Helicopter workshops find loose skin and hidden damage in rotor blades by tapping them by hand, which is slow and depends on the listener. We need a rail-mounted six-axis industrial arm that carries a tap hammer and two cameras, and checks every blade the same way.

The cell also holds the blade: 2.3 m long, 300 mm wide, 36 mm thick, flat below, 11 kg, with a root of 110 x 70 mm. Technicians load it by hand, lean on whatever holds it, and walk between it and the track. The remaining travel serves a second bench that the customer adds later. Other tools may replace ours.

The maker is a machine builder with sheet, welding, turning, milling, grinding, gear-cutting and printing shops. It buys forgings, mouldings, extrusions, castings of every kind, heat treatment, drives and electronics.

| Target or limit | Value |
|---|---|
| Yearly volume | 20 |
| Payload, tool included | 60 kg, centred up to 150 mm from the flange's centre |
| Reach, first axis to wrist centre | at least 2,000 mm |
| Track travel; speed | at least 5.5 m; 0.8 m/s |
| Repeatability at the flange | 0.2 mm |
| Passage between track and blade supports | at least 550 mm |
| Height of the blade's underside | 850 to 1,100 mm |
| Longest piece brought into the hangar | 4.5 m |
| Mass of the whole cell | at most 5.5 t |
| Supply | 400 V three-phase, 12 kW |
| Protection of the arm's drives and plugs | IP65 |
| Tool flange | ISO 9409-1-100-6-M8 |
| Safety | ISO 10218-1 |
| Works cost | at most €150,000 |

# The design

**What the blade and the passage ask of the arm**

The track with its cable tray takes about 725 mm in front of its centre line. A passage and half the length of a blade support follow, so the blade lies 1,860 mm out. To tap its far edge, the wrist must reach about 1,950 mm. Links of 860 and 976 mm, an elbow offset of 250 and a shoulder 400 forward of axis 1 give 400 + 860 + √(976² + 250²) = 2,267 mm.

The blade's underside lies at 970 mm, a comfortable height to load. With the hammer plumb, the wrist is then at about 1,495 mm. I put the shoulder at 1,590 mm, so the arm reaches out nearly level.

**Why the arm rides on a floor beam**

A fixed arm can't cover 5.5 m. An overhead gantry could, but it needs a second runway where technicians load blades. A floor track leaves that side open.

The track is a box beam of 500 x 450 x 12 mm in S355. It comes in two halves of 3,885 mm, because one length wouldn't get into the hangar. The halves meet on machined end flanges with eight M16 and two dowels reamed together. No rail or rack butt lies on the splice. Filling the beam with concrete would damp it, but would add 0.476 x 0.426 x 7.75 m³ x 2,400 kg/m³ = 3.8 t and break the mass limit.

Cost decides the construction: stock section, welded, with milling kept to the rail and rack seats and the end flanges. A cast bed would need large patterns for 20 a year.

**Rails on the sides, rack on top**

The rails stand on the outer sides of bars that are welded along the beam's top, about 600 mm apart. On top they would be some 440 mm apart, and would crowd the rack and buffers.

Reducer 1 bears a tilt of 8.8 kN m in service and twice that in an emergency stop. In the worst direction, 17.6 kN m and the weight put about 20 kN on one ball block, which is rated at 78 kN.

A ball screw loses: 50 mm across and 7 m long, it whirls below 300 rpm, while a lead of 40 mm needs 1,200 rpm for 0.8 m/s. A module 3 rack with a 28-tooth pinion has no such limit. The 3 kW motor gives 9.5 N m x 12 x 0.85 / 0.042 m = 2.3 kN. A set screw pushes the gearbox into mesh.

**Keeping the elbow's weight and torque off axis 2**

I estimate 35 kg for the wrist, 15 for the forearm, 70 for the elbow with three motors, and 105 for the lower arm. With the arm stretched level, axis 3 holds:

- payload: 60 x 9.81 x 1.34 = 790 N m
- wrist: 35 x 9.81 x 1.01 = 347 N m
- forearm: about 65 N m

That is 1,200 N m, against 9.5 x 156 x 0.85 = 1,260 from motor and reducer, rated at 1,250.

A motor and reducer at the elbow would be simplest. But then axis 2 carries its own 2,100 N m, by estimate, the elbow's 1,200 and another 340 for 40 kg of drive: 3,640 against a rating of 3,300. So motor 3 sits on the shoulder axis, opposite motor 2. A crank and rods inside the lower arm take the elbow's moment straight to the turret, and axis 2 keeps only the 2,100.

One rod, at best, would come within 7.5° of a dead centre at both ends of the elbow's 165°. On a radius of 120 mm that leaves an arm of 16 mm, and 3,700 / 0.016 = 230 kN at peak torque. Two rods, on pins 45° apart at the same radius, are never so near their dead centres together. At the end of the range their arms are 60 and 31 mm, so the harder-worked rod carries 3,700 x 0.060 / (0.060² + 0.031²) = 49 kN at peak torque. Its 30 x 40 mm shank buckles at about 250 kN. Two rods can fight each other, so each has an eccentric bush of 0.4 mm in a slit upper eye, set at assembly and then clamped.

**A slim wrist driven from behind the elbow**

Motors 5 and 6 in the wrist would put another 14 kg a metre out: 137 N m more on axis 3, which is too much. All three wrist motors therefore sit behind the elbow. Motor 5 drives a tube through the forearm and motor 6 a shaft inside that tube. Mitre gears turn the corners, and the last reduction, 63 to 1, is at the joint itself.

Axis 5 must hold 60 x 9.81 x 0.335 = 197 N m and some 15 for the yoke; it is rated at 240. Axis 4 sees much the same and is rated at 250. Each wrist drive is built and shimmed on the bench in a sleeve, then slid in and screwed down.

The forearm is an aluminium tube of 125 mm with an 8 mm wall. Even the elbow's whole peak torque stresses it by only 3,700,000 / 80,900 = 46 MPa.

**Castings, and what 20 a year pays for**

Base, turret, lower arm and wrist head are ductile iron; the elbow housing, forearm and yoke are A356, where weight costs torque. All are sand-cast. Dies would never pay back, and weldments of such hollow shapes would need much fitting. Sand casting asks for draft, even walls and machining stock on the seats. The main reducers' seats are ground. The back cover is printed, because a mould would cost more than years of prints.

Cycloidal reducers, motors, rails, rack, bearings and mitre gears are bought. Cycloidal reducers can carry a link on their own bearings and have little backlash, which repeatability needs. All seven motors have brakes.

**The tool and the blade's supports**

A 250 mm aluminium plate carries the 3D camera, multispectral camera, lamp, microphone and hammer. The hammer is driven by a 24 V solenoid with 8 mm stroke. It stands over one of the flange's six threads, so five M8 hold the tool and it comes off whole.

Two padded rests and a root clamp hold the blade. They are anchored to the floor, but whether their posts, welds and anchors bear a technician who leans on a rest's end has to be worked out before release.

**Getting the leads past seven moving joints**

An energy chain in the tray feeds the carriage. Thirteen leads rise through the hollow reducer of axis 1. Six branch off to motors 1, 2 and 3, and seven go on through a duct in the lower arm, walled off from the rods. The tool's hose runs outside the forearm, where it can be changed.

**Assembly and service**

1. Join, level and anchor the track; fit rails, rack and carriage.
2. Hang both rods on the elbow's lever, lower them into the lower arm, and fit pivots, crank and side plate.
3. Bolt reducer 1 and the base under the turret. Lower the arm between its cheeks and push reducers 2 and 3 in from outside. Set the eccentrics.
4. Add the forearm, wrist, wrist motors and harness, lift the arm onto the carriage, then grease it and fit the tool.

Motors come off from outside, and gear rooms have grease nipples.

**Check against the brief**

- Volume, 20: not shown. The processes need no costly tooling, but the shops' hours have to be added up.
- Payload: to be tested. Axis 3 isn't shown to hold it: only about 4% is left on estimated masses. These have to be worked out from the finished pieces, and motor 3 or its ratio raised if they come out higher.
- Reach: met, 2,267 mm.
- Travel: met, 6,370 mm between buffers. Of this, 3,925 mm lie beyond the blade's tip, enough for a second bench with a blade of 2.3 m. Speed: met, 1 m/s at about 2,730 motor rpm.
- Repeatability: to be tested.
- Passage: met, about 670 mm. Blade height: met, 970 mm.
- Longest piece: met, 3,885 mm.
- Mass: to be checked. I put track and carriage at 3.8 t, the arm at 0.8 and the tool and blade supports at 0.1, together 4.7 t. The fence and the control cabinet must share the other 0.8 t, and neither is weighed yet.
- Supply: to be tested. The motors add up to 19.9 kW, so the controller must limit what runs together.
- IP65: to be tested on motors, gear rooms and plugs. Rack and rods run open, and the two circuit boards are only covered.
- Flange: met in its hole circle, recess and pin hole: six M8 on 100 mm, 63 mm and 8 mm.
- ISO 10218-1: missed. Axes 2 and 3 have padded stops; axis 1 has only a lug and threads for optional blocks. The control cabinet, with its stop circuit, is still to be designed. Technicians walk within the arm's swing, so before release the cell needs a fence whose gate stops all drives when it is opened, and they must stay off until someone outside has seen that nobody is within and resets them. Where the fence runs, and so where axis 1 must stop, has to be worked out. Axis 1's blocks must be fitted as standard to keep the arm inside it, and whether their threads, and the padded stops of axes 2 and 3, bear a stop at full speed has to be worked out.
- Cost: not costed. Stock sections, sand castings and printed covers serve it, but making, purchases and assembly must be priced against the €150,000 before release.

Weak spots that stay open: the outside hose limits axes 4 and 6 to about half a turn each way. The controller must keep a wrist motor off motor 1 when the arm leans back. Small shrink places may remain in the lower arm's pad, the wrist head, the forearm and the yoke. A break there would drop the arm or its tool, so the foundry X-rays each of these castings at those places, which adds to the cost. The limit that they must pass has still to be worked out from the stresses before release. The model doesn't have the fence with its gate stop and outside reset, the control cabinet or axis 1's blocks yet.

design.py (build123d, millimetres) builds the pieces and their assembly, and ends with product, the parts list, where each made piece names the folder of its shop programs. Its other words: bodies: what moves as one, the first standing still; joins: how the copies of a body hold; joints: a tree, each at 0 in the pose drawn; stops: copies that meet at the end of a range; loops: pins that close a linkage; couples: gears, screws, belts and cables; springs: their two ends; cables: drawn only; order: each copy with the way it comes from, and how far; show: about six seconds of the product at work; stands: false if it is held, hung or bolted down; mounted: what a wall, door or bench holds; yearly: how many are made in a year; spec: the ratings, loads, sizes and flows of such a product; drives: what moves each axis; tools: tool points with their payload; tolerances: datums, sizes and fits that matter, by piece. Part 1 of 7:

FILE: design.py
"""Six-axis arm of 60 kg payload on a floor track, with a tap hammer and two cameras for inspecting rotor blades."""

import math
from collections import namedtuple
from functools import cache, partial

from build123d import *


def circle_of(across, count, start=0, centre=(0, 0)):
    turns = [math.radians(start + 360 * k / count) for k in range(count)]
    return [(centre[0] + across / 2 * math.cos(t), centre[1] + across / 2 * math.sin(t)) for t in turns]


def ray(radius, angle):
    return radius * math.cos(math.radians(angle)), radius * math.sin(math.radians(angle))


def grid(us, vs):
    return [(u, v) for u in us for v in vs]


def both(value, centre=0):
    return centre - value, centre + value


def shifted(points, by):
    return [(u + by[0], v + by[1]) for u, v in points]


def row(pitch, count, centre=0):
    return [centre + pitch * (k - (count - 1) / 2) for k in range(count)]


BASE_Z, SHOULDER_Z, SHOULDER_X = 840, 750, 400
LOWER_ARM, ELBOW_OFFSET, FOREARM, WRIST = 860, 250, 976, 185
Q1, Q2, Q3 = -112, 50.5, 3.5
Q5, Q6 = 90 - Q2 - Q3, Q1 + 90
F0 = Pos(0, 0, BASE_Z)
F1 = F0 * Rot(0, 0, Q1)
F2 = F1 * Pos(SHOULDER_X, 0, SHOULDER_Z) * Rot(0, Q2, 0)
F3 = F2 * Pos(0, 0, LOWER_ARM) * Rot(0, Q3, 0)
F4 = F3 * Pos(0, 0, ELBOW_OFFSET)
FW = F4 * Pos(FOREARM, 0, 0)
F5 = FW * Rot(0, Q5, 0)
F6 = F5 * Pos(WRIST, 0, 0) * Rot(Q6, 0, 0) * Plane.YZ.location

# Metric screws: pitch, clearance hole, counterbore, head, key
Thread = namedtuple("Thread", "pitch clear sink head key")
SCREW = {3: Thread(0.5, 3.4, 6.5, 5.5, 2.5), 4: Thread(0.7, 4.5, 8, 7, 3), 5: Thread(0.8, 5.5, 10, 8.5, 4), 6: Thread(1, 6.6, 11, 10, 5),
         8: Thread(1.25, 9, 14, 13, 6), 10: Thread(1.5, 11, 18, 16, 8), 12: Thread(1.75, 13.5, 20, 18, 10), 16: Thread(2, 17.5, 26, 24, 14),
         20: Thread(2.5, 22, 33, 30, 17)}
NUT = {6: (10, 5.2), 8: (13, 6.8), 16: (24, 14.8), 20: (30, 18)}  # across flats, height
FIT, PRESS, K5 = 0.04, 0.02, 0.01  # play of a pilot, grip of a press fit and of a bearing's inner ring, all on the diameter
SLIP = 0.01  # play of a ball bearing's still ring, which slides, so that only the turning ring's fit takes from the clearance
# Off each tooth, as a share of its module: a mesh has twice that. Gears that run at fixed centres as they come from the quench get more, for their run-out
BACKLASH, QUENCHED_BACKLASH = 0.025, 0.05
DIAMOND_LAND = {6: 1, 8: 1.5, 10: 2, 12: 2, 16: 2.5}  # the second close fit between two pieces is a diamond pin, whose lands only clock them
EDGE, SPOT_FACE = 0.3, 2  # the break of a cut edge that a hand meets, and the depth of a screw's seat in a cast face
GAUGE = (4, 6)  # each joint has a pair of these reamed holes, which the mastering gauge spans when it stands at zero

# Servomotors: the flange lies on z = 0, the shaft points to +z and the plugs to -y. key: width, height above the shaft, depth in the hub
Motor = namedtuple("Motor", "square length flange pilot circle screw shaft reach key kw torque kg")
LARGE = Motor(160, 285, 18, 130, 190, 10, 32, 58, (10, 3, 3.3), 5, 21, 26)
MEDIUM = Motor(145, 265, 16, 110, 168, 10, 24, 50, (8, 3, 3.3), 3, 9.5, 18)
SMALL = Motor(100, 205, 12, 80, 116, 8, 19, 40, (6, 2.5, 2.8), 1.3, 4.2, 7)
MOTOR_PILOT, PLUG_HEIGHT, PLUG_FROM_END, PLUG_APART = 3.5, 18, 30, 36
MOTOR_CAP, MOTOR_EYE = 40, (16, 7, 45)  # the seam of the end cap; the plugs of the medium motor's lifting threads: across, high, from the flange

# Cycloidal reducers: the output face lies on z = 0, the motor's side is +z. Bolt circles: across, count, screw. Rated: torque, and the tilt that the main bearing
# bears in service; it bears twice that in an emergency stop
Reducer = namedtuple("Reducer", "length carrier body flange low high case_bolts out_bolts bore shaft ratio rated tilt kg")
REDUCER_1 = Reducer(100, 250, 320, 370, 52, 79, (346, 16, 12), (195, 9, 16), 108, 130, 34.86, 1960, 8820, 56)
REDUCER_2 = Reducer(131, 210, 250, 295, 90, 120, (272, 12, 12), (160, 9, 16), 0, 50, 185, 3720, 7050, 44)
REDUCER_3 = Reducer(104, 168, 200, 240, 70, 95, (220, 12, 10), (124, 9, 12), 0, 40, 156, 1600, 4000, 22)
REDUCER_4 = Reducer(88, 176, 212, 250, 20, 45, (232, 14, 10), (142, 9, 12), 48, 80, 36.75, 980, 2450, 19.5)
REDUCER_W = Reducer(56, 96, 110, 133, 46, 60, (122, 8, 6), (80, 6, 8), 0, 17, 63, 245, 780, 4)
CARRIER_PILOT, CARRIER_DOWEL = 96, (10, 24)  # the spigot on reducer 3's output, and the dowel that clocks each main reducer's
WRIST_PILOT, WRIST_SHOULDER, WRIST_STUB = 90, 71, 81  # the small reducer's spigot, and its input shaft's shoulder and end
SHAFT, FLAT = 12, 5  # the wrist's small shafts, and their flats from the axis
END_SCREW, END_WASHER = (5, 12), (5.3, 15, 2)  # they draw a gear against its shaft's shoulder

# Bearings: bore, outside, width
TAPER_UNIT = (35, 65, 35, "sealed double-row taper roller bearing")
BALL_12, BALL_25 = (12, 28, 8, "sealed ball bearing 6001 C3"), (25, 47, 12, "sealed ball bearing 6005 C3")
BALL_30, BALL_40 = (30, 55, 19, "sealed double-row angular ball bearing 3006 C3"), (40, 68, 9, "sealed ball bearing 16008 C3")
BALL_IDLER, BALL_160 = (12, 28, 12, "double-row angular ball bearing 3001 C3"), (160, 200, 20, "sealed ball bearing 61832")
NEEDLE, SEALED_NEEDLE, THRUST = (12, 16, 10), (12, 16, 14), (12, 21, 5)
SEAT_12, SEAT_30, SEAT_40 = (size[1] - PRESS for size in (BALL_12, BALL_30, BALL_40))  # N7
SLEEVE_12, SLEEVE_25 = (size[1] + SLIP for size in (BALL_12, BALL_25))  # H7
# Circlips to DIN 471 and 472, and the wave washers that preload a sleeve's two bearings
Circlip = namedtuple("Circlip", "d thick groove slot lug back hole gap grams")
CLIP_12, CLIP_25, CLIP_28 = Circlip(12, 1, 11.5, 1.1, 3.3, 1.8, 1.7, 3.3, 0.5), Circlip(25, 1.2, 23.9, 1.3, 4.4, 3, 2, 4.2, 1.8), Circlip(28, 1.2, 29.4, 1.3, 4.8, 2.9, 2, 5.4, 1.8)
CLIP_END = 3  # an idler's pin stands so far out of its bearing
Wave = namedtuple("Wave", "outside bore thick high bearing newtons grams")  # fitted height; they are 3.4 and 3.9 high when free
WAVE_12, WAVE_25 = Wave(27.6, 23, 0.3, 1.4, 6001, 40, 0.4), Wave(46.6, 39.2, 0.6, 2.2, 6204, 90, 2.3)
TIE, TIE_HEIGHT, LUG = 38, 26, 2  # the harness's ties: bore, and its height over the foot; an earth lug with its washer
TRUNK, TRUNK_HEIGHT = 48, 31  # the same for the two that grip all thirteen leads, between which they twist with axis 1 over 600

# Mitre gears: module, teeth, face width, apex to hub face, apex to front face, hub, the set screw on the flat and its distance from the apex
Mitre = namedtuple("Mitre", "module teeth face back front hub screw screw_at")
MITRE_5, MITRE_6, BEND_PINION = Mitre(2, 32, 10, 41, 30, 30, 0, 0), Mitre(1.5, 24, 7, 29, 14, 22, 4, 24.7), Mitre(2, 32, 10, 45, 30, 38, 5, 40)
SHIM = 0.5  # under each mitre gear's hub, within its distance from the apex; picked in steps of 0.05 to set the mesh

# Track: two welded halves, end to end; the arm's base stands over x = 0
TRACK_X, HALF_TRACK = -1515, 3875
BEAM, BEAM_Z = (500, 450, 12, 30), 180  # wide, high, wall, corner
BEAM_TOP, END_PLATE = BEAM_Z + BEAM[1], 10
# The halves meet on end flanges, faced and reamed after welding, whose ears are dowelled and screwed together over and under the beam
SPLICE, SPLICE_EAR, SPLICE_WINDOW = 23, (300, 42), (300, 250)
SPLICE_SCREWS, SPLICE_DOWELS = (grid(ys, both(BEAM[1] / 2 + 22)) for ys in (row(80, 4), (0,)))
EARTH_X = 260  # each half's earth stud, from the track's middle
Bar = namedtuple("Bar", "x long holes")  # its middle from the track's, and its count of the rail's screws
BAR, BAR_Y, INNER_BAR, OUTER_BAR = (130, 70), 220, Bar(945, 1888, 18), Bar(2887.5, 1975, 19)
# Each rail's seat with the ledge that it stands on, and the rack's seat with its shoulder, are milled in line from above after welding, with the halves dowelled and screwed together
BAR_TOP, BAR_SIDE, RACK_SEAT, RACK_FRONT = BEAM_TOP + BAR[1], 280, 3, -180
RAIL, RAIL_Z, RAIL_PITCH = (45, 38), 665, 105  # profile rail of size 45: wide, high
RAIL_BRIDGE, RACK_BRIDGE = 2520, 1890  # the middle lengths of rails and rack lie across the splice, so that each butt is on one bar
BLOCK, BLOCK_SCREWS, BLOCK_X = (139, 86, 70, 9.5), grid(both(30), both(30)), (-420, 620)  # long, wide, high, gap under it; they stay on the rail with a buffer pressed flat
RACK, RACK_TEETH, RACK_HOLES, RACK_HOLE_Y = 29, 816, row(160, 12), -198
BUFFER, BUFFER_Y, BUFFER_Z, BUFFER_FACE = (50, 130), 245, 735, 3315  # the face from the track's middle
STOP_BLOCK, STOP_SCREWS = (110, 60, 65), grid((50, 88), (0,))
SLEEPERS = [s * x for s in (-1, 1) for x in (480, 1362, 2150, 3150, 3465)]
SLEEPER, SLEEPER_CUT, SADDLE = (120, 100, 8, 1130), 50, (220, 420, 12)  # wide, high, wall, long
SLEEPER_Z, FOOT_Y = BEAM_Z - SADDLE[2] - SLEEPER[1], 500
FOOT, FOOT_CORNER, FOOT_ANCHORS = (305, 180, 20), 50, grid(both(115), (0,))
BRACKETS = (-5270, -4310, -3420, -2715, -1840, -350, 270, 1790)
BRACKET, BRACKET_Y = (60, 70, 5), (-725, 150)
TRAY, TRAY_Y, TRAY_Z, TRAY_X, TRAY_BEND = (1240, 300, 110, 3), -550, 530, -1640, 3  # long, wide, high, thick
LEG, LEG_Y, LEG_CAP = (40, 3, 4), both(120, TRAY_Y), (90, 296, 6)
TRAY_JOINT, TRAY_JOINT_Z, TRAY_JOINT_SCREWS = (160, 50, 6), 65, (20, 60)  # the screws from the seam
TRAY_EYE, TRAY_EYES = 18, (110, 200)  # in the walls, from the left end
CHAIN, CHAIN_BAND, CHAIN_PITCH, CHAIN_R = (220, 64), 14, 91, 200  # wide, high
CHAIN_FIXED, CHAIN_LOOP, CHAIN_SAG, CHAIN_MOVING, CHAIN_END = -1067, -2880, (-1050, -350), (400, 708), 94
CHAIN_CABLES = [(-58, 10), (-36, 14), (-4, 28), (28, 14), (52, 12)]  # y, across
CHAIN_SCREWS, ANCHOR_SCREWS, ANCHOR_GRIP, ANCHOR_PIN = grid(both(20), both(80)), grid(both(25), both(80)), 14, (20, -24)  # the pin: across, x
# Guides in the tray keep the chain's upper run on its lower one; beyond the anchor it slides on glide bars, above the cables
GUIDE_Y, GUIDE_FOOT, GLIDE_Z = CHAIN[0] / 2 + 2.5, 28, TRAY_Z + TRAY[3] + CHAIN[1]
GLIDE, GLIDE_Y, GLIDE_SCREWS = (TRAY[0] / 2, 20, CHAIN[1]), 102, grid(both(200), (0,))
TRAY_PIECES = row(TRAY[0], 6, TRAY_X)
TRAY_MIDDLE = TRAY_PIECES[3]  # the chain starts in this one
INLETS, INLET_SCREWS, TRAY_SLOT = (-1130, -800), grid(both(72), (0,)), (-640, 90, 150)  # x, long, wide
INLET_HOODS = (46, 80)  # high: the motors' and the encoders', whose inserts and coding pins differ too
INLET_PAD = (170, 64, 8)  # welded under the tray, which is too thin for a thread
INLET_Z = TRAY_Z - INLET_PAD[2]
DUCT, DUCT_AT = (180, 1300, 70), (-760, 50)

# Carriage
CARRIAGE, CARRIAGE_Y, CARRIAGE_Z = (-600, 780), 385, (BASE_Z - 30, BASE_Z)
# The hangers stand on their ball blocks by a milled shoulder, and in rebates of the plate: hard against the front one's wall, and with room to align in the other
HANGER, HANGER_SCREWS, HANGER_SEAT, REBATE, REBATE_Y = (140, 35, 197), row(48, 3), 5, 2, (-345, 343)
STRIKER, STRIKER_X = (260, 50, 100), 100
TRAVEL = (TRACK_X - BUFFER_FACE - STRIKER_X + STRIKER[0] / 2, TRACK_X + BUFFER_FACE - STRIKER_X - STRIKER[0] / 2)
LIMIT_SWITCHES = grid(both(340, STRIKER_X), (BUFFER_Y + 20,))  # they come over the stop blocks 80 before the buffers are met
SWITCH_GAP = 4
TRACK_GEAR, TRACK_RATIO = (3, 28), 12
# The track's pinion is pressed on, and drawn against the shaft's shoulder by a sunk washer and a screw in the centre hole to DIN 332
OUTPUT_SHOULDER, OUTPUT_REACH, PINION_WASHER, OUTPUT_THREAD = 45, 54, 8, (12, 28)
DRIVE_X, DRIVE_Y = 520, RACK_FRONT - TRACK_GEAR[0] + TRACK_GEAR[0] * TRACK_GEAR[1] / 2
DRIVE_BORE, DRIVE_NOSE, DRIVE_AXIS, DRIVE_FACE, DRIVE_SCREWS = 104, 762, 935, 280, grid(both(50), both(86))
DRIVE_FOOT, DRIVE_WINDOW = (140, 200, 14), (222, 44, 60)  # the coupling's window: from the output, long, high
DRIVE_HEAD, DRIVE_CAP, DRIVE_RIBS, DRIVE_PANEL = (120, 160), (96, 5), (*both(42), *both(54)), (64, 44)  # the head: square, high
MESH_BLOCK, MESH_SCREWS, MESH_GAP = (70, 20, 20), grid(both(22), (0,)), 5  # its set screw pushes the gearbox into mesh, within the play of its screws
JUNCTION, JUNCTION_SCREWS = (420, 48, 95), grid(both(160), (22 - CARRIAGE_Y,))
JUNCTION_GLANDS = grid((-CARRIAGE_Y - 19,), row(21, 4, -42))
TOW, TOW_BEND, TOW_SCREWS = (160, 6), 8, grid(both(50, CHAIN_MOVING[0]), (45 - CARRIAGE_Y,))  # wide, thick

# Base
BASE_D, BASE_H, BASE_SEAT, BASE_DECK = 620, 246, 242, 218
BASE_OUTSIDE = [(0, 0), (BASE_D, 0), (614, 66, 4), (598, 72), (540, 231, 12), (330, 234), (320, BASE_H), (0, BASE_H)]
BASE_INSIDE = [(0, 0), (578, 0), (574, 72), (518, BASE_DECK, 10), (0, BASE_DECK)]
BASE_BOLTS, BASE_PINS = circle_of(540, 4, 45), circle_of(570, 2, 160)
BASE_LUG, BASE_POCKET, BASE_WALL, BASE_BLEND = 50, 84, 11, 8
BASE_RIBS, BASE_RIB, BASE_RIB_RING = 12, (14, 48), 250  # under the deck, from a ring beneath the reducer's rim out to the wall: count, thick and deep, the ring's bore
BASE_EYES = circle_of(440, 4)  # M8, to lift it and to hold it for machining
BASE_STOPS = [ray(235, a + b) for a in (30, 150, 210, 330) for b in both(5)]  # M12 with blanking screws, for blocks that limit axis 1 by the turret's lug
BASE_TIE, BASE_PLATE, BASE_PLATE_AT, TYPE_PLATE = (200, 130), (130, 24), (-276, 216), 0.8
ARCH = (300, 34)  # width, height
PANEL = Pos(309, 0, 108) * Rot(0, -3, 0) * Plane.YZ.location  # the connector pad leans with its draft
PANEL_SIZE, PANEL_WINDOW, PANEL_SCREWS = (210, 166), (160, 120), grid(both(93), both(71))
TUBE_D, TUBE_BORE, TUBE_COLLAR, TUBE_TOP, TUBE_GRIP = 100, 90, 112, 408, 0.08
LINER = (84, 98, 4)  # bore, and the rim on the tube's top

# Turret. Rows: z, back, front, left, right, corner radius
TURRET_FOOT, TURRET_FOOT_D, TURRET_DECK, TURRET_FLOOR, TURRET_GAP = BASE_SEAT + REDUCER_1.high, 380, 378, 394, 580
TURRET_CHIN = [(345, -140, 160, -140, 145, 120), (395, -108, 275, -186, 203, 105), (455, -90, 408, -211, 241, 50)]
TURRET_ROWS = [TURRET_CHIN[-1], (570, -45, 436, -215, 245, 26), (655, 40, 478, -215, 245, 14), (750, 170, 500, -215, 245, 12), (830, 270, 500, -215, 245, 12)]
TURRET_WALL, TURRET_TOP = 13, TURRET_GAP - 20  # the underside of the table between the cheeks
TURRET_ROOM_ROWS = [(TURRET_FLOOR, -92, 240, -168, 185, 95), (466, -75, 392, -197, 227, 40), (TURRET_TOP, -35, 416, -199, 229, 18)]
# The cheeks are hollow boxes. With the front wall and a bulkhead they make one stiff frame between the rings
CHEEK_LEFT, CHEEK_RIGHT, BULKHEAD, BULKHEAD_HOLE = -163, 185, (286, 302), 50
CHEEK_ROOM = [(0, TURRET_TOP - 30), (SHOULDER_X, TURRET_TOP - 30), (SHOULDER_X, 620), (300, 800), (265, 800), (185, 742), (52, 645), (0, 590)]
HATCH, TURRET_TIE = ((-20, 150), (-60, 115)), 525  # the harness leaves the turret here
PORT, PORT_D, PORT_Y = (150, 510), 52, (-219, 249)  # and here for the turret's own motors
RING_2, RING_3 = (345, 181, 255), (275, -160, -245)  # across, inner face, outer face
OUTPUT_2, OUTPUT_3, SPIGOT = 135, -150, 4
MOTOR_2_AT, MOTOR_3_AT = 160, 130  # from the reducer's output face
FLANGE_ROOM = {REDUCER_2: 3, REDUCER_3: 1.5}  # the grease room between carrier and motor flange, which leaves a wall under the motor's threads
FLANGE_RELIEF = 0.5  # a motor flange stands clear of the turret's rim, so that its screws press on the reducer alone
GEAR_1 = (3, 100, 28)  # module, teeth of the centre gear and of the pinion
MOTOR_1_X, MOTOR_1_Z, SHELF = -GEAR_1[0] * (GEAR_1[1] + GEAR_1[2]) / 2, 408, 176
GEAR_1_Z = (104, 128)  # above the reducer's output face
LIP_SEAL, TUBE_SEAL = (100, 120, 12), (30, 47, 7)  # on the cable tube and on the forearm's drive tube
O_RING_2, O_RING_3, O_RING_CORD = 222, 178, 3
# End stops of axes 2 and 3: a block under the axis with a pad on each side, which two lugs meet 1 degree past the range. Radius, y, range
Stop = namedtuple("Stop", "radius y span")
STOP_2, STOP_3, STOP_PAD, STOP_WIDE = Stop(148, 138, (-60, 125)), Stop(97, -126, (-75, 90)), (32, 8), 40
TURRET_LUG, TURRET_PLATE, TURRET_PLATE_AT = (222, 40), (30, 100), (385, 248, 505)  # the lug: reach, wide
LUG_FOOT = TURRET_FOOT - 30  # it hangs beside the reducer's flange, so that a block which it meets passes under motor 1's gear room
LIFT_LUG = (385, 935, 36)
SIDE_RIBS, SIDE_RIB, SIDE_RIB_Y, SIDE_RIB_Z = (10, 85), 14, (-220, 250), (385, 475)  # two on each side, joined by a ledge at their feet
FLANGE_POCKET, FLANGE_POCKET_DEEP = [(88, 10, 9), (122, 10, 9), (88, 95, 9)], 8  # two beside each flat of motor 2, with a rib between them
TURRET_MOUNTS = [(20, 490), (230, 490), (330, 530)]  # it is screwed down by these for machining
DRAIN_FLAT, TURRET_DRAINS = 12, {367: grid((160,), both(130)), 375: grid((190,), both(130)), 396: [(270, 0)]}  # each is drilled from a flat that is cast into the chin at this height

# Lower arm. Rows: z, back, front, half width, half width at the back
ARM_ROWS = [(0, -150, 104, 113, 106), (90, -186, 112, 115, 102), (300, -200, 104, 115, 94), (500, -196, 102, 112, 92), (680, -160, 100, 106, 92),
            (780, -110, 88, 102, 94), (LOWER_ARM, -72, 72, 99, 95)]
ARM_WALL, ARM_FOOT_R, ARM_HEAD_R, ARM_HEAD_Y, ARM_HUB_D = 9, 108, 75, 104, 256
ARM_ROOM_TOP, ARM_BACK_TOP, ARM_SLOT, ARM_OPEN, ARM_BRIDGE, ARM_HUB_Y = 800, 620, 61, 84, 54, 88
CRANK_SWEEP, CRANK_STEP, CRANK_FRONT, HUB_TIE = 174, -54, 82, (-30, 20)
BRIDGE_RELIEF = (12, 120, 50)  # in the head's bridge, for the first rod's lug when the elbow is folded onto its stop: deep, high, wide
# The harness rides over the two lips of the arm's open foot, which are cast round: the centre of each, and the way that it points
ARM_LIPS, LIP_R = [((-170, 48), -72), ((86.5, -54), -110)], 5
# A web under the cover and a partition close the rods' room to a tube, and give the harness a duct of its own
PARTITION, PARTITION_Z, ARM_TIE, TIE_WINDOW = (46, 54), (110, 650), (-20, 215), 56
ARM_PANEL, ARM_PANEL_HIGH = [(70, 165, 6), (70, 700, 12), (-30, 700, 12), (-30, 255, 12)], 2
# The side plate ties the arm's open side to a bearing on the crank, which takes a share of the rods' pull straight back into the arm
SIDE_PLATE_Y, SIDE_PLATE_R, SIDE_PLATE_BORE, SIDE_PAD = (-118, -143), 113, BALL_160[1] + 0.02, ((-75, 80), (178, 330), -96)
SIDE_SCREWS, SIDE_DOWELS = grid((-52, 58), (200, 254, 308)), [(-52, 227), (58, 281)]
COVER_X, COVER_Z, COVER_WALL, COVER_SLEEVE = -150, (190, 480), 5, (6.2, 8, 18)  # its screws clamp through steel sleeves
COVER_SCREWS = grid(both(76), (COVER_Z[0] + 22, COVER_Z[1] - 22))
COVER_CROWN, COVER_CROWN_Y = [(-170, 226), (-192, 226), (-224, 290, 80), (-230, 392, 20), (-194, 444), (-170, 444)], 82  # it stands on a step round the cover
HEAD_PLUG = Pos(0, 25, LOWER_ARM) * Rot(0, 70, 0) * Pos(0, 0, ARM_HEAD_R + 2)
ARM_MOUNTS = [(45, 380), (45, 690), (-110, 560)]  # M8 for fittings, and to hold it for machining
PIVOT_Y, PIVOT_SHIM = 66, (35.1, 45, 1)  # inner face of the elbow's bearings; shims are picked to take their end play out
TAPER_SEAT = TAPER_UNIT[1] - 2 * PRESS  # P7
# An M12 through each pin of the elbow and the lever clamps its bearing's two cones: the pin ends short of what the screw draws on, a flanged nut or the lever itself
PIN_SHORT, PIN_NUT, PIN_NUT_STEM, PIN_NUT_HOLES, PIVOT_SINK = 0.5, (45, 7), 14, circle_of(29, 2), 16

# Crank, twin rods and lever of axis 3. The pins stand 45 degrees apart: while one rod passes its dead centre the other has an arm of 85,
# so that no rod carries over 17 kN at the rated torque, or 49 kN at the peak. An eccentric bush in each rod's upper eye sets its length to the arm's. When the reducers are in,
# rod 1's is turned from outside until it is free of strain at its dead centre, over the elbow, and then rod 2's with the forearm in a sling; a screw across the slit eye clamps each
CRANK_R, CRANK_PHASE, PIN_PHASES, CRANK_D, CRANK_LOBE, CRANK_POST, CRANK_FACE = 120, -7.5, (22.5, -22.5), 210, 42, 76, -58
CRANK_JACKS = circle_of(70, 4, 45)  # M8, to press it off its spigot
CRANK_THICK, CRANK_BEARING, CRANK_SHOULDER = 50, 10, 172
ROD_Y, ROD_T, ROD_EYE, ROD_BORE, ROD_SHANK = (-35, 12), 40, 94, 58, 30
ROD_LUG, ROD_SLIT, ROD_SCREW = (52, 62), (6, 120), 49  # the lug and the slit: wide, and long from the eye's centre
ECCENTRIC, ECCENTRIC_D, ECCENTRIC_FLANGE, ECCENTRIC_HOLES = 0.4, 73, (90, 3), circle_of(81, 6)  # the holes take a pin spanner
PIN_SHANK, PIN_HEAD, PIN_BOSS, PIN_SEAT, CRANK_PIN_SEAT = 34, (46, 6), 54, 44, 38
# The foot's eight M16 at 70 kN each open at 12 kN m and grip 84 kN; rod 2 pries with 6.6 kN m and shears with 42 kN at the peak
LEVER_Y, LEVER_X, LEVER_BOSS, LEVER_PAD, LEVER_FOOT = (34, 58), (-145, -71), 33, 104, ((-175, -40), (-78, 78), 20)
LEVER_PINS = [ray(CRANK_R, 180 - CRANK_PHASE - phase) for phase in PIN_PHASES]
LEVER_SCREWS, LEVER_DOWELS = (grid((-160, -56), ys) for ys in ((*both(62), *both(24)), (0,)))
ROD_HOLES = [(0, LOWER_ARM * k / 5) for k in (1, 2, 3, 4)]

# Elbow housing; x runs along the forearm, and z is measured from the forearm's axis
DRUM = [(0, -175), (266, -175), (270, -70), (290, -55), (290, -32), (278, -30), (278, -22), (286, -20), (284, 0, 3), (0, 0)]
# A small pinion and an idler keep the pitch-line speed at 8 m/s, and the gears' inertia under the rotor's. Module, and teeth of gear, idler and pinion
GEAR_4, GEAR_5 = (1.5, 60, 67, 26), (1.5, 40, 77, 26)
SIDE_MOTOR = ray(GEAR_4[0] * (GEAR_4[1] + 2 * GEAR_4[2] + GEAR_4[3]) / 2, -27)
LOBE_R, LOBE_ROOM, LOBE_FRONT, GEAR_ROOM, GEAR_ROOM_FRONT = 88, 72, -44, 243, -86
ELBOW_BACK, PLATE_BACK, MOTOR_6_X = -175, -200, -262
EAR_D, EAR_Y = 150, (110, 156)
TOP_PAD = ((-170, -80), 176, 146)  # x, half width, height
OUTPUT_4, GEAR_4_X, GEAR_5_X = 5, (-146, -132), (-168, -154)
GEAR_4_BOLTS, GEAR_4_PILOT = circle_of(67, 6), 54
IDLER_SHANK, IDLER_HUB = (16, 18), (38, 4)  # a circlip in the hub keeps each idler on its bearing, and another the bearing on its pin
GEAR_ROOM_LEDGE = (-140, 76, -102)  # over the lever's rear screws: its front, half width, top
PLATE_SCREWS = [(s * y, z) for s in (-1, 1) for y, z in ((45, 124), (130, 44), (226, -58), (172, -152), (43, -130))]
PLATE_DOWELS, PLATE_TIE, PLATE_OUTLET = [(-100, 96), (100, 96)], (-75, -92), (45, -94)
PIVOT_CAP, PIVOT_SHANK, PIVOT_BOLTS = (140, 12), 60, circle_of(104, 6)
DRESS_SCREWS = grid((-130, -94), (-40, 100))

# Forearm
HUB_D, HUB_FACE, HUB_PILOT = 256, 35, 170
FOREARM_D, FOREARM_WALL, FOREARM_END, FOREARM_FLANGE = 125, 8, 745, 20
ROOT_D, ROOT_BOLTS, NECK_D, NECK_BOLTS, NECK_PILOT = 228, circle_of(196, 10), 184, circle_of(160, 8, 22.5), 120
FOREARM_DOWEL, ROOT_DOWEL, NECK_DOWEL = (8, 20), (0, ROOT_BOLTS[0][0]), (0, math.hypot(*NECK_BOLTS[0]))  # one on each bolt circle clocks the wrist to the hub's gauge hole
DRIVE_TUBE, HEX, HEX_LONG = (30, 22), 22, 25  # outside and bore; the hexagons that drive it, between whose shoulders it floats
DRIVE_TUBE_X = (-120, 761)
HEX_PLAY, SEAL_TRACK = 0.03, (29.9, (14, 40))  # the tube is hardened and ground where its seal runs
STEADIES, STEADY = (180, 550), (13, 21.85, 26)  # on their bearings the core shaft whirls at 10,000 rpm, and it runs at 3,600
STEADY_SCREW = 17  # two set screws in the tube's wall centre and hold each bush, this far from its end
COUPLING, COUPLING_SCREWS = (34, 56), (17, 54)

# Wrist
NECK_X = FOREARM_END - FOREARM
NECK_ROWS = [(NECK_X + 12, 134, 60), (-175, 112, 48), (-128, 88, 30), (-10, 88, 26)]  # x, across, corner radius
NECK_RIB, NECK_RIB_THICK = [(NECK_X + 20, 86), (NECK_X + 30, 86), (-130, 42)], 14  # on each side of the neck
HEAD_R, HEAD_Y, HEAD_ROOM, NECK_BORE = 70, (-52, 44), 52, 72
HEAD_SHOULDER, SHOULDER_GAP = 60, 26  # the bore of the shoulder under the yoke's bearing, and the width of its gap over the bend pinion
# Each of the three drives is built on the bench in a sleeve, which slides into its bore and is screwed down by its flange; the two larger flanges have jacking threads
SLEEVE_SEAT, SLEEVE_COLLAR, SLEEVE_SCREWS, SLEEVE_JACKS = (78, 60), (104, 6), circle_of(92, 4, 45), circle_of(92, 2, 90)  # across, long
BEND_SHAFT_NOSE, BEND_SHAFT_FLAT = 24, 11
BARREL_D, BARREL_BORE, YOKE_RING, BARREL_Y = 202, 142, (-56, -82), (-82, -126)
BARREL_BOLTS, BARREL_DOWELS, BARREL_NOTCH = circle_of(174, 8, 22.5), circle_of(174, 2, 90), 25  # the screws' heads lie in notches of the rim, so deep
CHEEK_D, CHEEK_Y, CHAMBER_D, CHAMBER_FLOOR = 176, (47, 121), 84, 57
NOSE = [(74, -25), (88, -46), (98, -46), (98, 46), (88, 46), (74, 25)]
NOSE_RUN, NOSE_BLEND = 16, 10  # the nose carries axis 5's torque into the ring: it runs out on the ring's rim, and its flanks blend into the ring's face
NOSE_FACE, SPUR_FLOOR, SPUR_X, SPUR = 98, 82, (84, 94), (1.5, 30)
LAY_Y = 2 * SPUR[0] * SPUR[1]
CARTRIDGE_SEAT, CARTRIDGE_D = BALL_40[0], BALL_40[0] - SLIP
CROSS_FLANGE, CROSS_SCREWS, CROSS_JACKS = (66, 4), circle_of(54, 4, 45), circle_of(54, 2, 90)
LAY_FLANGE, LAY_EAR, LAY_SCREWS = (46, 3), 12, circle_of(58, 2, 90)  # an oval, whose screws stand clear of the transfer gear
CROSS_LONG, LAY_LONG = LAY_Y - 2 * MITRE_6.back, SPUR_FLOOR - 1 - MITRE_6.back
REDUCER_6_X = 110
WRIST_PLATE_SCREWS, WRIST_PLATE_DOWELS = grid((-40, 40, 104), both(36)), grid((72,), both(36))
GREASE_WAY, YOKE_OUTLET = (67, 18), (104, 0)  # from the mitre gears' chamber to the transfer gears, and out through the plate
LID_D, LID_Y, LID_BOLTS = 120, (116, 126), circle_of(102, 6, 30)
FLANGE_D, FLANGE_RECESS, FLANGE_BOLTS, FLANGE_PIN = 125, (63, 6), circle_of(100, 6, 30), ray(50, 0)  # ISO 9409-1-100-6-M8

# Connector plate and battery board
PANEL_THICK, SOCKETS, PANEL_EARTH = 6, grid((-58,), (-5, -45)), (-28, -42)
SOCKET, TOOL_SOCKET = 25, 20  # the encoders' socket and the tool's differ in shell and pins, so that their plugs can't be swapped
POWER_AT, POWER_WINDOW, POWER_SCREWS, POWER_GLAND = (0, 38), (113, 35), grid(both(65), both(16)), (-92, 0, 70)  # a bulkhead housing of size 24B
POWER_HIGH, POWER_HOOD = 28, (120, 43, 72)
BATTERY_BOARD, BATTERY_AT, BATTERY_HOLES, STANDOFF, BOARD = (76, 66), (32, -34), grid(both(33), both(28)), 10, 1.6
CELLS, CELL_PEGS = grid((0,), (8, -12)), [(-23.25, 6), (23.25, -6)]  # holders for size AA
BATTERY_PLUG, BATTERY_PORT = (0, 27), 16  # the plug is on the board's back, and passes a hole in the plate
BATTERY_COVER, BATTERY_WALL, BATTERY_EARS, BATTERY_EAR = (85, 75, 36), 2.4, grid(both(49), (0,)), (13, 5)

# Plate over the elbow. The hose plugs into its socket, and slides in its two guides out of a loop that gives 250; the tool's clamp grips it
DRESS, DRESS_Z, DRESS_THICK, DRESS_WINDOW = ((-140, 205), (-65, 125)), 200, 5, ((-50, 115), (-4, 70))
DRESS_SLOT, DRESS_STUDS = ((70, 175), (-59, -49)), grid((-30, 45), (-55, 95))  # for ties and clips
HOSE, CLAMP, CLAMP_SCREWS, DRESS_CLAMPS = 20, (30, 64, 38), grid((0,), both(22)), [(-105, 30), (160, 30)]
HOSE_SOCKET, HOSE_PLUG, GUIDE_BORE = (20, -35), (-45, 0, 38), 24

# Tool; z runs out of the flange, x along the track and y toward the viewer
TOOL_D, TOOL_THICK, TOOL_PLUG = 250, 12, 20
BAR_ARM, SIDE_ARM = (90, -280), (100, 225)  # wide, reach
SCANNER, SCANNER_Y, SCANNER_SPACER = (616, 68, 45), -250, (90, 60, 25)
SCANNER_SCREWS = grid(both(30), both(18))
IMAGER, IMAGER_Z, IMAGER_SCREWS = (140, 120, 150), -60, grid(both(45), (-125, -25))
IMAGER_PLATE, IMAGER_PLATE_Z, IMAGER_PLATE_SCREWS = (130, 10), (-160, 20), grid(row(35, 3), (TOOL_THICK / 2,))
HOOD, HOOD_SCREWS = (92, 132, 115, 2.4), grid(both(33), both(33))  # across at its foot and its mouth, long, wall
LAMP, LAMP_SCREWS = (104, 76, 56), grid((0,), both(48))
GUARD, GUARD_SCREWS = (20, 12, (76, 370)), grid((0,), (86, 112))
TOOL_CLAMP, MICROPHONE, PROBE_PITCH = (-98, 0), (-62, 82), 1  # the sensors' barrels are M12 x 1
STAND_OFF = (-64, 44)  # a second distance sensor, beside the hammer, measures the gap before each tap
TOOL_BOLTS = [p for p in FLANGE_BOLTS if p[1] < 40]  # the hammer stands over the sixth hole, which stays empty so that the tool comes off whole
DISTRIBUTOR, DISTRIBUTOR_AT, DISTRIBUTOR_SCREWS, DISTRIBUTOR_PLUG, OUTLET_LONG = (50, 80, 30), (5, -150), grid((0,), both(47)), (-55, 22), 14
DRIVER_AT, DRIVER_BOX, DRIVER_WALL, DRIVER_FLOOR = (170, 52), (60, 96, 34), 2.4, grid((0,), (14, 38))
DRIVER_BOARD, DRIVER_HOLES, DRIVER_POST, LID_POSTS = (40, 62), grid(both(15), both(26)), 12, grid(both(25), both(43))

# Hammer
HAMMER_Y, HAMMER_SCREWS, HAMMER_DOWELS, STROKE = 62, circle_of(84, 4, 45), circle_of(84, 2), 8
HOLDER_D, HOLDER_FOOT, HOLDER_BORE, HOLDER_TOP, HOLDER_PORT = 64, (100, 10), 44, 133, 34
GROMMET, BOX_PORTS = 9, grid(both(8), (24,))  # the hole of a lead's grommet
NOSE_D, NOSE_Z, HAMMER_TIP, HAMMER_D = 55, (119, 192), 286, 10
COIL, PLUNGER_END, COLLAR, BUSH, SPRING = (38, 64), 137, (16, 8), (16, 16), (1, 14, 8, 44)  # the spring: wire, outside, coils, free length
HAMMER_THREAD, NOSE_THREAD, TIP = (4, 8), (20, 12), (6, 60, 14)  # the tip is a hardened pin, ground oversize: its hole, long, pressed in
SPRING_Z = (PLUNGER_END + COLLAR[1], NOSE_Z[1] - BUSH[1] - 3)

# Pedestals: two rests and a clamp for the blade's root
RESTS, VICE_X, STAND_Y = (-230, 665), 1350, -1860
POST, STAND, STAND_HOLES, GUSSET = (100, 100, 4, 8), (260, 12), circle_of(200, 4), (230, 245, 6)  # the gusset: wide, high, thick
REST, REST_Y, REST_WOOD, REST_PAD, BLADE_Z = (120, 60, 4, 8), (-2350, -1400), 18, 25, 970
REST_Z = BLADE_Z - REST_PAD - REST_WOOD - REST[1]
FLOOR_PLATE, FLOOR_HOLES, JACK, VICE_STAND = (330, 12), grid(both(140), both(140)), 112, 56
VICE_TOP, VICE_Z = (240, 240, 12), 778
UPRIGHT, UPRIGHT_SLOT, UPRIGHT_Y = (180, 365, 10), (65, 40), 106  # the slot: from, wide
SLIDE, SLIDE_SLOT, SLIDE_SCREWS = (170, 335, 6), (85, 300, 14), grid(both(45), (50, 190, 330))  # a plate inside each upright, against which the knob draws the lower jaw
SLIDE_EYE, SLIDE_EYES = 12, grid((0,), (SLIDE_SLOT[0] - 22, SLIDE_SLOT[1] + 42))
JAW, JAW_X, JAW_SCREWS, KNOB_Z = (200, 2 * (UPRIGHT_Y - SLIDE[2]) - 0.4, 70), -25, grid(both(60), both(80)), 35
BLADE_X, CHORD, BLADE_THICK, ROOT = (-875, 730, 1200, 1440), 300, 36, (110, 70)  # tip, end of the full chord, start and end of the root
ROOT_Z = BLADE_Z - 18


UP, DOWN = (Align.CENTER, Align.CENTER, Align.MIN), (Align.CENTER, Align.CENTER, Align.MAX)
CUT = Mode.SUBTRACT


def spots(way, level, points=((0, 0),)):
    """Places on the face that looks along way, such as "-Y", with their z out of it; points are the other two coordinates."""
    k = "XYZ".index(way[1])
    normal = [(1 if way[0] == "+" else -1) * (i == k) for i in range(3)]
    return [Plane((*p[:k], level, *p[k:]), (0, 1, 0) if k == 0 else (1, 0, 0), normal).location for p in points]


def spot(way, level, point=(0, 0)):
    return spots(way, level, [point])[0]


def within(frame, places):
    return [frame * at for at in places]


def raised(places, by):
    return [at * Pos(0, 0, by) for at in places]


def side(y):
    """The sketch plane (x, z) at y; it extrudes toward -y."""
    return Plane.XZ.offset(-y)


def boss(places, d, height, taper=0):
    with Locations(*places):
        if taper:
            Cone(d / 2, d / 2 - height * math.tan(math.radians(taper)), height, align=UP)
        else:
            Cylinder(d / 2, height, align=UP)


def block(xs, ys, zs, mode=Mode.ADD):
    with Locations((sum(xs) / 2, sum(ys) / 2, sum(zs) / 2)):
        Box(abs(xs[1] - xs[0]), abs(ys[1] - ys[0]), abs(zs[1] - zs[0]), mode=mode)


def drill(places, d, depth):
    with Locations(*places):
        Cylinder(d / 2, depth, align=DOWN, mode=CUT)


def tap(places, d, depth):
    """A blind thread, with its core hole two pitches deeper."""
    pitch = SCREW[d].pitch
    core = round(d - pitch - 0.01, 1)
    with Locations(*places):
        add(turned([(0, 0), (d, 0), (d, -depth), (core, -depth), (core, -depth - 2 * pitch), (0, -depth - 2 * pitch - 0.3 * core)]), mode=CUT)


def dowel_hole(places, d, depth):
    """Blind and reamed; it ends in its drill's point."""
    pilot = d - (0.2 if d <= 13 else 0.5)
    with Locations(*places):
        add(turned([(0, 0), (d, 0), (d, -depth - 0.5), (pilot, -depth - 0.5), (0, -depth - 0.5 - 0.3 * pilot)]), mode=CUT)


def counterbore(places, d, depth, sink):
    with Locations(*places):
        add(turned([(0, 0), (SCREW[d].sink, 0), (SCREW[d].sink, -sink), (SCREW[d].clear, -sink), (SCREW[d].clear, -depth), (0, -depth)]), mode=CUT)


def grease_port(places, depth):
    """M6 for a nipple, on a passage of its core size."""
    with Locations(*places):
        add(turned([(0, 0), (6, 0), (6, -8), (5, -8), (5, -depth), (0, -depth)]), mode=CUT)


def seat(places, d, depth, lead=0.8):
    """A bore with a lead-in."""
    with Locations(*places):
        add(turned([(0, 0), (d + 2 * lead, 0), (d, -lead), (d, -depth), (0, -depth)]), mode=CUT)


def half_section(points):
    """Points (diameter, z), or (diameter, z, chamfer), as a closed outline of (radius, z)."""
    plain, out = [Vector(p[0] / 2, p[1]) for p in points], []
    for k, p in enumerate(points):
        near = (plain[k - 1], plain[(k + 1) % len(plain)])
        out += [plain[k] + (q - plain[k]).normalized() * p[2] for q in near] if len(p) > 2 else [plain[k]]
    return [(v.X, v.Y) for v in out]


def turned(points):
    with BuildPart() as piece:
        with BuildSketch(Plane.XZ):
            Polygon(*half_section(points), align=None)
        revolve(axis=Axis.Z)
    return piece.part


def ring(bore, outside, low, high):
    return turned([(bore, low), (outside, low), (outside, high), (bore, high)])


def gently(rows, count):
    """Rows at even steps on curves through the given ones, which never overshoot them."""
    steps = [b[0] - a[0] for a, b in zip(rows, rows[1:])]
    rates = [[(v - u) / h for u, v in zip(a, b)] for a, b, h in zip(rows, rows[1:], steps)]
    slopes = [rates[0], *([2 * p * q / (p + q) if p * q > 0 else 0 for p, q in zip(a, b)] for a, b in zip(rates, rates[1:])), rates[-1]]
    out = []
    for i in range(count):
        s, k = i * sum(steps) / (count - 1), 0
        while k < len(steps) - 1 and s > steps[k]:
            s, k = s - steps[k], k + 1
        t, h = s / steps[k], steps[k]
        out.append([(1 + 2 * t) * (1 - t) ** 2 * a + t * (1 - t) ** 2 * h * p + t * t * (3 - 2 * t) * b + t * t * (t - 1) * h * q
                    for a, b, p, q in zip(rows[k], rows[k + 1], slopes[k], slopes[k + 1])])
    return out


def outline(corners):
    """A sketch through corners (u, v) or (u, v, radius)."""
    with BuildSketch() as sketch:
        Polygon(*[c[:2] for c in corners], align=None)
        for c in corners:
            if len(c) > 2:
                fillet(sketch.vertices().sort_by_distance((c[0], c[1], 0))[0], c[2])
    return sketch.sketch


def lofted(section, rows, count=0, plane=Plane.XY):
    """A body through rows, each its place along the plane's normal and then the sizes of its section: smooth through count sections, or creased at each row."""
    with BuildPart() as body:
        loft([plane.offset(r[0]) * outline(section(*r[1:])) for r in (gently(rows, count) if count else rows)], ruled=not count)
    return body.part


def involute_flank(module, teeth, backlash):
    """(radius, half the tooth's angle) from root to tip, 20 degrees."""
    pitch, alpha = module * teeth / 2, math.radians(20)
    base, root = pitch * math.cos(alpha), pitch - 1.25 * module
    unwound = lambda a: math.tan(a) - a
    half = lambda r: math.pi / 2 / teeth - backlash / 2 / pitch + unwound(alpha) - unwound(math.acos(min(base / r, 1)))
    start = max(base, root + 0.3 * module)
    return [(root, half(start) + 0.22 * module / root), *((r, half(r)) for r in (start, (start + pitch + module) / 2, pitch + module))]


def gear_outline(module, teeth, backlash):
    """A spur gear with one tooth on +x."""
    flank, step = involute_flank(module, teeth, backlash * module), 2 * math.pi / teeth
    point = lambda k, i, way: (flank[i][0] * math.cos(k * step + way * flank[i][1]), flank[i][0] * math.sin(k * step + way * flank[i][1]))
    edges = []
    for k in range(teeth):
        for way in (-1, 1):
            edges += [Edge.make_line(point(k, 0, way), point(k, 1, way)), Edge.make_three_point_arc(*(point(k, i, way) for i in (1, 2, 3)))]
        edges += [Edge.make_line(point(k, 3, -1), point(k, 3, 1)), Edge.make_line(point(k, 0, 1), point(k + 1, 0, -1))]
    return Wire(edges)


def meshing(turn, teeth, toward, mate):
    """The turn of a gear that lies at the angle toward from one with this turn, and meshes with it."""
    return toward + 180 + 180 / mate + (toward - turn) * teeth / mate


def keyway(bore, key, low, high):
    """DIN 6885, on +x."""
    block((0, bore / 2 + key[2]), both(key[0] / 2), (low, high), CUT)


def tapped(places, d, depth, pitch=None, male=False):
    """The threads of a bought piece."""
    return [{"male": male, "d": d, "pitch": pitch or SCREW[d].pitch, "from": list(at.position), "to": list((at * Pos(0, 0, -depth)).position)} for at in places]


@cache
def make_cap_screw(d, length):
    with BuildPart() as screw:
        add(turned([(0, -length), (d, -length, 0.05 * d), (d, 0), (SCREW[d].head, 0), (SCREW[d].head, d, 0.08 * d), (0, d)]))
        with BuildSketch(Plane.XY.offset(d)):
            RegularPolygon(SCREW[d].key / 2, 6, major_radius=False)
        extrude(amount=-0.55 * d, mode=CUT)
    return screw.part

def make_button_screw(d, length):
    with BuildPart() as screw:
        add(turned([(0, -length), (d, -length, 0.12 * d), (d, 0), (1.9 * d, 0), (1.9 * d, 0.08 * d), (1.72 * d, 0.22 * d), (1.3 * d, 0.41 * d), (0.76 * d, 0.55 * d), (0, 0.55 * d)]))
        with BuildSketch(Plane.XY.offset(0.55 * d)):
            RegularPolygon(0.3 * d, 6, major_radius=False)
        extrude(amount=-0.4 * d, mode=CUT)
    return screw.part


def make_set_screw(d, length):
    with BuildPart() as screw:
        add(turned([(0, -length), (d, -length, d / 6), (d, 0), (0, 0)]))
        with BuildSketch():
            RegularPolygon(d / 4, 6, major_radius=False)
        extrude(amount=-d / 2, mode=CUT)
    return screw.part


def make_nut(d):
    with BuildPart() as nut:
        with BuildSketch():
            RegularPolygon(NUT[d][0] / 2, 6, major_radius=False)
            Circle(d / 2, mode=CUT)
        extrude(amount=NUT[d][1])
    return nut.part


def make_dowel(d, length):
    return turned([(0, 0), (d, 0, d / 10), (d, length, d / 10), (0, length)])


def make_diamond_pin(d, length):
    """Its lower half is pressed in; its head bears by two lands on y, and leaves room along x."""
    head, flank = d - FIT, math.tan(math.radians(30))
    tip = math.sqrt(head ** 2 - DIAMOND_LAND[d] ** 2) / 2 + DIAMOND_LAND[d] / 2 / flank
    with BuildPart() as pin:
        add(turned([(0, 0), (d + PRESS, 0, d / 10), (d + PRESS, length / 2), (head, length / 2), (head, length, d / 10), (0, length)]))
        with BuildSketch(Plane.XY.offset(length / 2)):
            Circle(d)
            Polygon((tip * flank, 0), (0, tip), (-tip * flank, 0), (0, -tip), align=None, mode=CUT)
        extrude(amount=length / 2, mode=CUT)
    return pin.part


def make_circlip(size):
    """As it sits in its groove, on a shaft or in a bore; it thins toward its gap at -y."""
    floor, out = size.groove / 2, 1 if size.groove < size.d else -1
    inside, outside = [((0, 0), floor), ((0, 0.2 * out * size.back), floor + 0.8 * out * size.back)][::out]
    across, reach = size.gap / 2 + size.hole, floor + out * (size.lug - size.hole)
    eyes = grid(both(across), (-math.sqrt(reach ** 2 - across ** 2),))
    with BuildPart() as clip:
        with BuildSketch():
            for (centre, radius), mode in ((outside, Mode.ADD), (inside, CUT)):
                with Locations(centre):
                    Circle(radius, mode=mode)
            with Locations(*eyes):
                Circle(0.95 * size.hole)
                Circle(size.hole / 2, mode=CUT)
            Circle(floor, mode=CUT if out > 0 else Mode.INTERSECT)
            Rectangle(size.gap, size.d, align=(Align.CENTER, Align.MAX), mode=CUT)
        extrude(amount=size.thick)
    return clip.part


def clip_groove(size, face, way=1):
    """(floor, low, high) of the groove whose circlip lies against this face, on the side that way points to."""
    return size.groove, *sorted((face, face + way * size.slot))


def cut_groove(size, face, way=1):
    floor, low, high = clip_groove(size, face, way)
    add(ring(*sorted((floor, 3 * size.d - 2 * floor)), low, high), mode=CUT)


def make_wave_washer(size):
    """Three waves, at its working height."""
    rise = (size.high - size.thick) / 2
    rims = [Edge.make_spline([(*ray(d / 2, a), rise + rise * math.cos(math.radians(3 * a))) for a in range(0, 360, 10)], periodic=True) for d in (size.bore, size.outside)]
    with BuildPart() as washer:
        extrude(Face.make_surface_from_curves(*rims), amount=size.thick, dir=(0, 0, 1))
    return washer.part


def make_o_ring(bore, cord):
    with BuildPart() as seal:
        Torus((bore + cord) / 2, cord / 2)
    return seal.part


def make_grease_nipple():
    """DIN 71412 A, M6."""
    with BuildPart() as nipple:
        add(turned([(0, -5.5), (6, -5.5, 0.5), (6, 3), (4.9, 4.4), (4.9, 5.8), (6.5, 6.8), (6.5, 7.9), (3.2, 10.5), (0, 10.5)]))
        with BuildSketch():
            RegularPolygon(4.5, 6, major_radius=False)
        extrude(amount=3)
    return nipple.part


def make_lip_seal(size):
    """Its open side, z = 0, faces the grease; the jacket presses in the bore and the lip on the shaft."""
    d, outside, width = size
    return turned([(outside + 0.3, 0), (outside + 0.3, width), (d + 4, width), (d - 0.4, 3), (d + 3, 1), (d + 7, 3), (d + 7, width - 3), (outside - 5, width - 3), (outside - 5, 0)])


def make_harness_tie(bore, height):
    """The bundle runs along x."""
    with BuildPart() as tie:
        add(turned([(0, -8), (8, -8, 0.5), (8, 0), (18, 0), (14, height - bore / 2 - 0.2), (0, height - bore / 2 - 0.2)]))
        add(spot("+X", 0, (0, height)) * ring(bore, bore + 3, -4, 4))
    return tie.part


def make_earth_lug(d):
    """Its barrel points to +y."""
    with BuildPart() as lug:
        add(ring(d + 0.4, 1.8 * d, 0, LUG))
        block(both(0.35 * d), (0.7 * d, 1.3 * d), (0, LUG))
        boss(spots("+Y", 1.2 * d, [(0, 0.4 * d)]), 0.75 * d, d)
    return lug.part


def raceway(size, play):
    """Where a bearing's rings meet: the rolling elements are drawn as a rib of the inner ring."""
    bore, outside, width = size[:3]
    land, crest = bore + 0.34 * (outside - bore) + play, bore + 0.72 * (outside - bore) + play
    return [(land, 0), (land, 0.25 * width - play / 2), (crest, 0.25 * width - play / 2), (crest, 0.75 * width + play / 2), (land, 0.75 * width + play / 2), (land, width)]


def make_inner_ring(size):
    return turned([(size[0], 0, 0.3), *raceway(size, 0), (size[0], size[2], 0.3)])


def make_outer_ring(size):
    (land, _), *middle, _ = raceway(size, 0.06)
    shield = size[1] - 0.3 * (size[1] - size[0])
    return turned([(size[1], 0, 0.3), (shield, 0), (shield, 0.4), (land, 0.4), *middle, (land, size[2] - 0.4), (shield, size[2] - 0.4), (shield, size[2]), (size[1], size[2], 0.3)])


def make_needle_bearing(size):
    bore, outside, width = size
    return turned([(bore + FIT, 0), (outside + 2 * PRESS, 0, 0.4), (outside + 2 * PRESS, width, 0.4), (bore + FIT, width)])


def motor_bolts(size):
    return circle_of(size.circle, 4, 45)


def motor_plug(size, which):
    """Where the power (-1) or the encoder (1) cable leaves its angled plug, toward the flange."""
    return which * PLUG_APART / 2, -size.square / 2 - PLUG_HEIGHT / 2 - 2, PLUG_FROM_END + 20 - size.length


def motor_section(size, inset=0):
    flats, corners = size.square - 2 * inset, size.circle - SCREW[size.screw].head - 4 - 2 * inset
    with BuildSketch() as section:
        Rectangle(flats, flats)
        Rectangle(corners, corners, rotation=45, mode=Mode.INTERSECT)
    return section.sketch


def make_motor_housing(size):
    s, length, journal = size.square, size.length, size.shaft + 1.06
    with BuildPart() as housing:
        extrude(motor_section(size), amount=-length)
        chamfer(housing.edges().group_by(Axis.Z)[0], 6)
        extrude(Plane.XY.offset(MOTOR_CAP - length) * (motor_section(size) - motor_section(size, 1.5)), amount=2, dir=(0, 0, 1), mode=CUT)
        if size is MEDIUM:
            boss([spot(way, k * s / 2, (0, -MOTOR_EYE[2])) for way, k in (("+X", 1), ("-X", -1))], *MOTOR_EYE[:2])
        with BuildSketch():
            RectangleRounded(s, s, 0.08 * s)
        extrude(amount=-size.flange)
        add(turned([(0, 0), (size.pilot - FIT, 0), (size.pilot - FIT, MOTOR_PILOT, 0.6), (0, MOTOR_PILOT)]))
        for which in (-1, 1):
            x, y, z = motor_plug(size, which)
            block(both(9, x), (-s / 2, y), (z - 36, z - 16))
            boss(spots("-Z", z, [(x, y)]), PLUG_HEIGHT + 2, 38)
        add(ring(0, 0.84 * s, -0.66 * length, -size.flange - 6), mode=CUT)
        add(ring(0, 0.84 * s, 8 - length, -0.7 * length), mode=CUT)
        drill([Pos(0, 0, MOTOR_PILOT)], journal, 0.8 * length)
        drill(spots("+Z", 0, motor_bolts(size)), SCREW[size.screw].clear, size.flange)
    return housing.part


def make_motor_stator(size):
    s, low, high = size.square, -0.64 * size.length, -size.flange - 10
    return turned([(0.5 * s + 2, low + 16), (0.56 * s, low + 16), (0.56 * s, low, 3), (0.76 * s, low, 3), (0.76 * s, low + 16), (0.84 * s, low + 16),
                   (0.84 * s, high - 16), (0.76 * s, high - 16), (0.76 * s, high, 3), (0.56 * s, high, 3), (0.56 * s, high - 16), (0.5 * s + 2, high - 16)])


def make_motor_brake(size):
    s, top = size.square, -0.7 * size.length
    with BuildPart() as brake:
        add(ring(size.shaft + 3, 0.76 * s, top - 0.14 * size.length, top))
        add(ring(0, 0.62 * s, top - 14.3, top - 7.7), mode=CUT)  # room of the friction disc
    return brake.part


def make_motor_encoder(size):
    top = -0.84 * size.length
    return turned([(12, top), (56, top), (56, top - 24, 2), (0, top - 24), (0, top - 16), (12, top - 16)])


def make_motor_rotor(size):
    s, length, journal = size.square, size.length, size.shaft + 1
    front, rear, disc = -size.flange - 6.05, 0.05 - 0.66 * length, -0.7 * length - 8
    with BuildPart() as rotor:
        add(turned([(0, size.reach), (size.shaft, size.reach, 0.8), (size.shaft, 6), (journal, 6), (journal, front), (journal + 8, front), (journal + 8, front - 20),
                    (0.5 * s, front - 20), (0.5 * s, rear + 22), (journal + 8, rear + 22), (journal + 8, rear), (journal, rear), (journal, disc), (0.6 * s, disc),
                    (0.6 * s, disc - 6), (journal, disc - 6), (journal, 2 - 0.84 * length), (11, 2 - 0.84 * length), (11, -14 - 0.84 * length), (0, -14 - 0.84 * length)]))
        block((0, size.shaft / 2 + size.key[1]), both(size.key[0] / 2 - 0.02), (10, size.reach - 4))
    return rotor.part


def case_bolts(size):
    return circle_of(*size.case_bolts[:2], 0 if size is REDUCER_1 else 180 / size.case_bolts[1])


def out_bolts(size):
    return circle_of(*size.out_bolts[:2])


def out_dowel(size):
    return [ray(size.out_bolts[0] / 2, 180 / size.out_bolts[1])]


def carrier_rim(size, play):
    """The carrier's outside: its bearings and cycloid discs are drawn as one band that runs in the case."""
    d, band = size.carrier + play, size.carrier + 0.5 * (size.body - size.carrier) + play
    low, high = 0.25 * size.length - play / 2, 0.75 * size.length + play / 2
    return [(d, low), (band, low), (band, high), (d, high)]
